Hand-over after the visit to a genotyping lab

The lab closes its PCR plates with loose, arched metal lids and wants a reusable sealing pad, replaceable by hand, for the underside. Throwaway seals cost them too much. We expect to sell 20,000 pads a year, in packs of ten, at a middle price.

**Fits**
- One pad for 96-well and 384-well plates: ANSI/SLAS 1 footprint, 127.76 x 85.48 mm; ANSI/SLAS 4 wells at 9 and 4.5 mm pitch.
- Raised well rims: 5.5 mm bore, 0.5 mm wide, spanning 105.5 x 69.5 mm overall (96); 3.1 mm bore, 0.45 mm wide, spanning 107.5 x 71.5 mm (384). A rim may lie 0.1 mm low.
- The lid's smooth metal underside is the size of the footprint and has no holes or hooks. Lids are laid on within 1 mm of centre. The pad must never stick out past the plate.
- At most 3 mm thick on the lid, and 15 g as delivered, because a robot carries some lids.

**Duty**
- After flattening the lid, the cyclers press with 300 N on 96 wells and 550 N (motorised) on 384. Most can be set higher. Tell us the least clamp that works.
- Plates are closed at about 22 °C. Samples reach 95 °C, in some protocols 98 °C. Smallest fills are 5 µl (96) and 1 µl (384).
- Heated platens run up to 110 °C, and no drops may stay on the pad. Lids are also stored at -20 °C.
- At least 40 runs, with a wipe of 10% bleach and a rinse of ethanol or water before each. No carry-over between wells or runs.

**Handling**
- Fitted in gloves, without tools or waiting.
- With the plate held down, the lid lifts off with at most 5 N, and the pad stays on the lid.
- A worn pad comes off the cool lid by hand, with at most 20 N, and leaves it clean.

---

**The gas in the wells sets the load**

A closed well holds air and water vapour. Air shut in at 22 °C has a partial pressure of about 98.7 kPa. At 98 °C it reaches 98.7 x 371/295 = 124 kPa, and vapour adds 94 kPa, so the well stands about 117 kPa above the room. At 95 °C the same sum gives 106 kPa.

That pressure lifts the lid over the area of all the bores:

- 96 wells: 96 x 23.76 mm² = 2,281 mm², so 242 N at 95 °C and 267 N at 98 °C.
- 384 wells: 384 x 7.548 mm² = 2,898 mm², so 307 N and 339 N.

Of the 300 N on a 96-well plate, only 58 N is left on the rims at 95 °C, and 33 N at 98 °C. The 384-well plate keeps 211 N at 98 °C. The pad must therefore reach a rim that lies 0.1 mm low with very little force.

**A plain face, because two well pitches share it**

A moulded pad with a plug for each well would centre itself and seal in the bore. But plugs at 9 mm pitch fall midway between the wells of a 384-well plate, and a plug that fills a 5.5 mm bore would stand on the rims around it. A flat face serves both plates. Its price is that it seals only while the clamp exceeds the lift of the gas.

**Sponge reaches the low rim; solid rubber does not**

Silicone suits the heat, the bleach and the ethanol. The choice is between solid and sponge.

The outline chosen below has an area of 99.2 cm². Adhesive back and liner weigh 2.6 g, which leaves 12.4 g of the 15 g for rubber. At 1.1 g/cm³ that buys solid sheet only 1.1 mm thick. Even at 1.5 mm, a very soft solid of 10 Shore A needs an estimated 84 N to close on a rim 0.1 mm low, and only 58 N is there at 95 °C.

Closed-cell silicone sponge of 0.47 g/cm³ gives 75 kPa at 25% squeeze, a stiffness of about 0.3 MPa. All rims should be shut cold from about 35 N on 96 wells and 85 N on 384, still to be tested. Its closed, matt skin is the only surface that meets the samples, and it clings little to the plate.

**Two millimetres of sponge**

A rim 0.1 mm low loses 5% of squeeze on a 2 mm sponge, or about 15 kPa. On a 1 mm sponge it would lose 10%, or 30 kPa. At the other end, the full 3 mm on the lid would allow 2.9 mm of sponge, but the pad would then weigh 16 g. A 2.5 mm sponge passes both limits, yet heat takes about (2.5/2)² = 1.6 times as long to cross it, and that heat keeps drops off the face. I choose 2 mm.

The rims should sink about 0.8 mm at 300 N on 96 wells and 0.7 mm at 550 N on 384 while the wells are cold, both estimates. There is no stop: the cycler sets the load, and the sponge sets the depth.

**An outline between the rims and the footprint**

The pad is 123 x 81 mm. It stays 2.38 mm inside the plate's footprint at each end and 2.24 mm at each side. A lid 1 mm off centre leaves 1.2 mm for error in sticking the pad on. Inwards, the pad passes the 384-well rims by 4.75 mm at the sides and 7.75 mm at the ends.

The four corners have equal 4.5 mm chamfers, eased to R1 where the cutting rule bends. The corner rims of a 384-well plate stay about 6.5 mm from them. Equal corners let the lid be used either way round, but they do not key it, so the user must keep its direction when reopening a plate, or drops may reach other wells. Nothing on the pad shows that direction yet. Do the lab's lids carry a mark? If not, the pad needs one.

**Holding on to a lid with no hooks**

A skirt gripping the lid's edge would stick out past the footprint, because the lid is already that size. The pad is therefore stuck on, with a peelable silicone adhesive.

Sponge alone would stretch while being laid on or pulled off. The back is a 0.05 mm polyester carrier with 0.025 mm of adhesive on each face, 0.1 mm in all. Sponge and back are bought for 150 °C, against a platen at 110 °C. I expect about 15 N to strip a worn pad and 1.5 N to free the face from the rims, so the pad should stay with the lid.

**A liner that gloves can start**

The adhesive needs a cover until fitting. A liner with an overhanging tab would need a second outline and a second cut. A plain flush liner gives a glove only a 0.1 mm edge to pick at.

I use 0.1 mm polyester film with a release coat, flush with the pad and slit across 20 mm from one short edge. The user bends that end towards the sealing face. The slit opens, and about 8 mm of stiff film stands free. The long piece comes off first, while the fingers hold the covered end. The user presses the pad down from the bare end, then peels the short strip and presses the last 20 mm.

**One stroke through a bought roll**

Moulding would need a heated tool, and each pad would still have to be bonded to its adhesive. At 20,000 a year, flat pads suit a steel-rule die, whose tool is simple. It asks for one stock thickness, square edges and corners of at least R0.5.

The supplier laminates post-cured, primed sponge to double-coated tape and its liner, and razor-slits the liner along the roll. The roll is 131 mm wide. Pads lie across it at 85 mm pitch, which leaves 4 mm webs all round. The slit runs 24 mm from the roll's edge, which puts it 20 mm into the pad.

The order of work is:

1. Check the roll's thickness, skin, bond and slit.
2. Cut all 2.2 mm in one stroke, liner down, at low web tension.
3. Wind off the waste.
4. Check outline and face, and bag in tens.

Nothing is assembled, and all edges come out flush.

**Check against the brief**

- **Both plates, never past the footprint:** the outline covers both sets of rims. Staying inside the footprint is to be tested with pads fitted by hand, new and after 40 hot runs; with the lid 1 mm off centre, 1.2 mm is left for error in sticking the pad on and for creep.
- **Thickness on the lid, 3 mm:** met, 2.1 mm.
- **Mass, 15 g:** met, 12 g (sponge 99.2 cm² x 0.2 cm x 0.47 = 9.3 g, back 1.2 g, liner 1.4 g).
- **96 wells at 300 N:** at 95 °C, to be tested; a low rim's edge should press harder than the gas from about 289 N. At 98 °C, missed on the estimate: that takes about 317 N, though all rims should touch from 290 N. Set 320 N or more for those protocols; that is only 1% above the estimate, so a leak test at 98 °C must confirm it. A cycler that cannot reach the confirmed setting should not run them with this pad; does the lab have any that must?
- **384 wells at 550 N:** to be tested; the same estimate gives 483 N at 98 °C.
- **Least clamp:** to be tested; I give 300 N for 96 wells up to 95 °C, 320 N up to 98 °C, and 550 N, motorised, for 384. A clamp below the lift of the gas cannot seal.
- **Smallest fills and carry-over:** to be tested.
- **-20 to 110 °C:** to be tested, the bond above all; the materials are chosen for this range.
- **No drops on the pad:** to be tested; heat should cross it in about 30 seconds.
- **40 runs with wiping:** to be tested. Lasting rim marks end the pad's life, at an estimated 50 runs.
- **Fitting in gloves:** to be tested; about 1 N of peel expected.
- **Lid off with 5 N, pad staying on it:** to be tested; 1.5 N expected.
- **Worn pad off with 20 N, lid clean:** to be tested; 15 N expected.
- **Volume and packs of ten:** met; at one pad a stroke, 20,000 a year is 80 strokes on each of 250 working days, and fills 2,000 bags.
- **Middle price:** not costed; the roll, die, cutting and bagging must be priced before release.

The 96-well seal is the weak point. At 95 °C, 58 N over 905 mm² of rim averages 64 kPa, below the gas at 106 kPa. The seal relies on the higher pressure at the rims' edges, so this leak test comes first.

Other limits are accepted. Plates with a raised outer ridge do not seal. The pad cannot be autoclaved, since steam would loosen the adhesive. The face can lift a light plate, so the plate must be held down. If the pad creeps on the metal, the user turns the lid half round between runs or resets the pad. That alone does not keep it inside the footprint, so this point stays open: creep over 40 hot runs must be measured and, added to the error in sticking the pad on, stay within the 1.2 mm left there. If it does not, an adhesive that creeps less must be chosen.

design.py (build123d, millimetres) builds the pieces and their assembly, and ends with product, the parts list, where each made piece names the folder of its shop programs. Its other words: bodies: what moves as one, the first standing still; joints: a tree, each at 0 in the pose drawn; after: joints that move first; loose: taken away before the rest moves; flexible: thin and springy; order: each copy with the way it comes from, and how far; show: about six seconds of the product at work; stands: false if it is held, hung or bolted down; part_of: the larger machine; limbs: a latch, tab or flap that bends as part of its piece; yearly: how many are made in a year; spec: the ratings, loads, sizes and flows of such a product.

FILE: design.py
from build123d import *

# The outline covers the rims of ANSI/SLAS 4 wells (96 at 9 mm, 384 at 4.5 mm)
# and stays inside the plate's ANSI/SLAS 1 footprint of 127.76 x 85.48.
LENGTH = 123
WIDTH = 81
CHAMFER = 4.5
RULE_R = 1  # bend of the cutting rule at each end of a chamfer

# One stock, laminated on the roll: adhesive-backed silicone sponge on a back-slit liner.
SPONGE_T = 2  # closed cells, 0.47 g/cm3, 75 kPa at 25% squeeze
BACKING_T = 0.1  # 0.05 polyester carrier with 0.025 of silicone adhesive on each face, good to 150 C
LINER_T = 0.1  # release-coated film, thrown away at fitting
SHEET_T = SPONGE_T + BACKING_T
HEIGHT = LINER_T + SHEET_T

STRIP = 20  # from a short edge to the liner's slit; this end stays covered while the pad is placed
SLIT_W = 0.1  # razor cut through the liner only
SLIT_X = LENGTH / 2 - STRIP
LINER_END = SLIT_X - SLIT_W / 2
STRIP_START = SLIT_X + SLIT_W / 2

TAB = 8  # of the stiff liner stands free when the pad is bent beside the slit
BEND_ANGLE = 60
PEEL_ANGLE = 90
END_X = LENGTH / 2 - CHAMFER  # where fingers take a short edge, and where a peel runs out
EDGE_GRIP = [0, -WIDTH / 2, HEIGHT - SPONGE_T / 2]  # the pad is carried by its long edges
LIFT = 30  # clear of the bench or the plate
PAD_N = 0.12  # weight as sold
LIDDED_N = 0.55  # weight of the fitted pad and its metal lid
THUMB_N, THUMB_SQUEEZE = 15, 0.5

# Like any flat seal it needs a clamp above the lift of the gas in the wells: at 98 C, 270 N (96) or 340 N (384).
# With one well 0.1 low, all rims are shut cold from 35 N (96) or 85 N (384), and at 98 C from 290 N or 410 N.
CLAMP_96_N, SQUEEZE_96 = 300, 0.8  # least setting for 96 wells, and the depth of their rims in the sponge
CLAMP_384_N, SQUEEZE_384 = 550, 0.7  # 384 wells take a motorised lid
CELSIUS = [-20, 110]  # freezer to heated lid


def make_layer(thickness, start=-LENGTH / 2, end=LENGTH / 2):
    """A layer of the stock inside the steel rule, from start to end along the pad."""
    with BuildPart() as layer:
        with BuildSketch() as outline:
            Rectangle(LENGTH, WIDTH)
            chamfer(outline.vertices(), CHAMFER)
            fillet(outline.vertices(), RULE_R)
            with Locations(((start + end) / 2, 0)):
                Rectangle(end - start, 2 * WIDTH, mode=Mode.INTERSECT)
        extrude(amount=thickness)
    return layer.part


def make_sealing_sheet():
    """The sponge's matt, low-tack skin closes the wells; its adhesive back sticks under the metal plate lid."""
    return make_layer(SHEET_T)


def make_release_liner():
    """Covers the adhesive up to the slit, and comes off first."""
    return make_layer(LINER_T, end=LINER_END)


def make_liner_strip():
    """The liner beyond the slit: fingers hold the pad here until the rest of it is stuck down."""
    return make_layer(LINER_T, start=STRIP_START)


if __name__ == "__main__":
    assembly = Compound(children=[
        Location((0, 0, LINER_T)) * make_sealing_sheet(),  # Sealing sheet-1
        Location((0, 0, 0)) * make_release_liner(),  # Release liner-1
        Location((0, 0, 0)) * make_liner_strip(),  # Liner strip-1
    ])

product = {
    "name": "Reusable PCR plate sealing pad",
    "yearly": 20000,
    "part_of": "arched metal lid for PCR plates",
    # lies on the bench as sold; in use it is held by its edges, then hangs under the lid
    "stands": False,
    "pieces": {
        "Sealing sheet": {"folder": "sealing_sheet", "material": "silicone", "finish": "#f0dcc4 rubber"},
        "Release liner": {"folder": "release_liner", "material": "polyester film", "finish": "clear", "flexible": True},
        "Liner strip": {"folder": "liner_strip", "material": "polyester film", "finish": "clear", "flexible": True},
    },
    "bodies": {"pad": ["Sealing sheet-1"], "liner": ["Release liner-1"], "strip": ["Liner strip-1"]},
    # a liner is carried away only once it is peeled
    "joints": [{"name": "liner away", "type": "slide", "on": "pad", "moves": "liner", "at": [-END_X, 0, LINER_T],
                "axis": [0, 0, -1], "range": [0, LIFT], "loose": True, "after": {"peel liner": PEEL_ANGLE}},
               {"name": "strip away", "type": "slide", "on": "bend", "moves": "strip", "at": [END_X, 0, LINER_T],
                "axis": [0, 0, -1], "range": [0, LIFT], "loose": True, "after": {"peel strip": PEEL_ANGLE}}],
    # each peel runs from the slit to a short edge; the film turns about its last line of contact
    "limbs": [{"name": "bend", "of": "Sealing sheet-1",
               "box": [[SLIT_X - TAB, -WIDTH, -1], [LENGTH, WIDTH, 2 * HEIGHT]],
               "at": [SLIT_X - TAB, 0, 0], "axis": [0, -1, 0], "range": [0, BEND_ANGLE]},
              {"name": "peel liner", "of": "Release liner-1", "box": [[-END_X, -WIDTH, -1], [LENGTH, WIDTH, 1]],
               "at": [-END_X, 0, 0], "axis": [0, 1, 0], "range": [0, PEEL_ANGLE], "after": {"bend": BEND_ANGLE}},
              {"name": "peel strip", "of": "Liner strip-1", "box": [[0, -WIDTH, -1], [END_X, WIDTH, 1]],
               "at": [END_X, 0, 0], "axis": [0, -1, 0], "range": [0, PEEL_ANGLE]}],
    # the pad leaves the die whole and no blank is laid on another; these steps only say how the layers lie
    "order": [{"put": ["Release liner-1", "Liner strip-1"]},
              {"put": ["Sealing sheet-1"], "from": [0, 0, 1], "travel": 10}],
    "show": [{"move": {"bend": BEND_ANGLE}, "seconds": 1},
             {"move": {"peel liner": PEEL_ANGLE, "bend": 0}, "seconds": 2},
             {"move": {"liner away": LIFT}, "seconds": 1},
             {"move": {"peel strip": PEEL_ANGLE}, "seconds": 1},
             {"move": {"strip away": LIFT}, "seconds": 1}],
    "spec": {
        "size": [LENGTH, WIDTH, HEIGHT],
        "grams": 12,  # sponge 9.3, backing 1.2, liner 1.4
        "mates": [],  # both faces are plain: they lie on the well rims and on the lid
        "wetted": ["Sealing sheet-1"],
        "meets": ["water", "ethanol", "bleach"],
        "range_c": CELSIUS,
        "celsius": CELSIUS,
        "loads": [{"on": "Sealing sheet-1", "newtons": CLAMP_384_N, "way": [0, 0, -1], "at": [0, 0, HEIGHT]}],
        "acts": [
            {"act": "lift", "mate": "bench", "from": 0, "to": LIFT,
             "grip": "Sealing sheet-1", "at": EDGE_GRIP, "by": ["weight"],
             "curve": [[0, 0], [1, PAD_N], [LIFT, PAD_N]], "source": "worked"},
            {"act": "bend the end to open the slit", "joint": "bend", "from": 0, "to": BEND_ANGLE,
             "grip": "Sealing sheet-1", "at": [END_X, 0, HEIGHT], "hold": "Release liner-1",
             "by": ["Sealing sheet-1", "adhesive"],
             "curve": [[0, 0], [BEND_ANGLE / 2, 0.8], [BEND_ANGLE, 1]], "source": "worked"},
            {"act": "peel the liner from the slit", "joint": "peel liner", "from": 0, "to": PEEL_ANGLE,
             "grip": "Release liner-1", "at": [SLIT_X - TAB / 2, 0, LINER_T / 2], "hold": "Sealing sheet-1", "by": ["adhesive"],
             "curve": [[0, 0], [2, 1.2], [10, 1], [PEEL_ANGLE - 5, 1], [PEEL_ANGLE, 0]], "source": "estimated"},
            # one press of the thumb, repeated from the bare short edge to the other
            {"act": "press onto the metal lid", "mate": "metal plate lid", "from": 0, "to": THUMB_SQUEEZE,
             "grip": "Sealing sheet-1", "at": [-END_X, 0, HEIGHT], "by": ["Sealing sheet-1"],
             "curve": [[0, 0], [THUMB_SQUEEZE, THUMB_N]], "source": "worked"},
            {"act": "peel the strip from the slit", "joint": "peel strip", "from": 0, "to": PEEL_ANGLE,
             "grip": "Liner strip-1", "at": [SLIT_X + TAB / 2, 0, LINER_T / 2], "hold": "Sealing sheet-1", "by": ["adhesive"],
             "curve": [[0, 0], [10, 1.2], [30, 1], [PEEL_ANGLE - 5, 1], [PEEL_ANGLE, 0]], "source": "estimated"},
            {"act": "wipe the face", "mate": "wipe", "from": 0, "to": LENGTH,
             "grip": "Sealing sheet-1", "at": [0, 0, HEIGHT], "by": ["friction of the wipe"],
             "curve": [[0, 0], [2, 3], [LENGTH, 2.5]], "source": "estimated"},
            {"act": "lay on the wells", "mate": "PCR plate", "from": LIFT, "to": 0,
             "grip": "Sealing sheet-1", "at": EDGE_GRIP, "by": ["weight of pad and lid"],
             "curve": [[LIFT, -LIDDED_N], [1, -LIDDED_N], [0, 0]], "source": "worked"},
            {"act": "heated lid clamp", "mate": "heated lid", "from": 0, "to": SQUEEZE_96,
             "grip": "Sealing sheet-1", "at": [0, 0, HEIGHT], "by": ["Sealing sheet-1", "rims of 96 wells"],
             "curve": [[0, 0], [SQUEEZE_96, CLAMP_96_N]], "source": "worked"},
            {"act": "heated lid clamp, motorised, on 384 wells", "mate": "heated lid", "from": 0, "to": SQUEEZE_384,
             "grip": "Sealing sheet-1", "at": [0, 0, HEIGHT], "by": ["Sealing sheet-1", "rims of 384 wells"],
             "curve": [[0, 0], [SQUEEZE_384, CLAMP_384_N]], "source": "worked"},
            # the lid's arch has peeled most rims free; the other hand keeps the plate down
            {"act": "lift from the wells", "mate": "PCR plate", "from": 0, "to": LIFT,
             "grip": "Sealing sheet-1", "at": EDGE_GRIP, "hold": "PCR plate", "by": ["tack on the well rims", "weight of pad and lid"],
             "curve": [[0, 0], [1, 1.5], [5, LIDDED_N], [LIFT, LIDDED_N]], "source": "estimated, under the face peel limit of a related seal"},
            {"act": "strip the worn pad off its lid", "mate": "metal plate lid", "from": 0, "to": LENGTH,
             "grip": "Sealing sheet-1", "at": [END_X, 0, HEIGHT], "hold": "metal plate lid", "by": ["adhesive"],
             "curve": [[0, 0], [CHAMFER, 15], [LENGTH - CHAMFER, 15], [LENGTH, 0]], "source": "estimated"},
        ],
    },
}
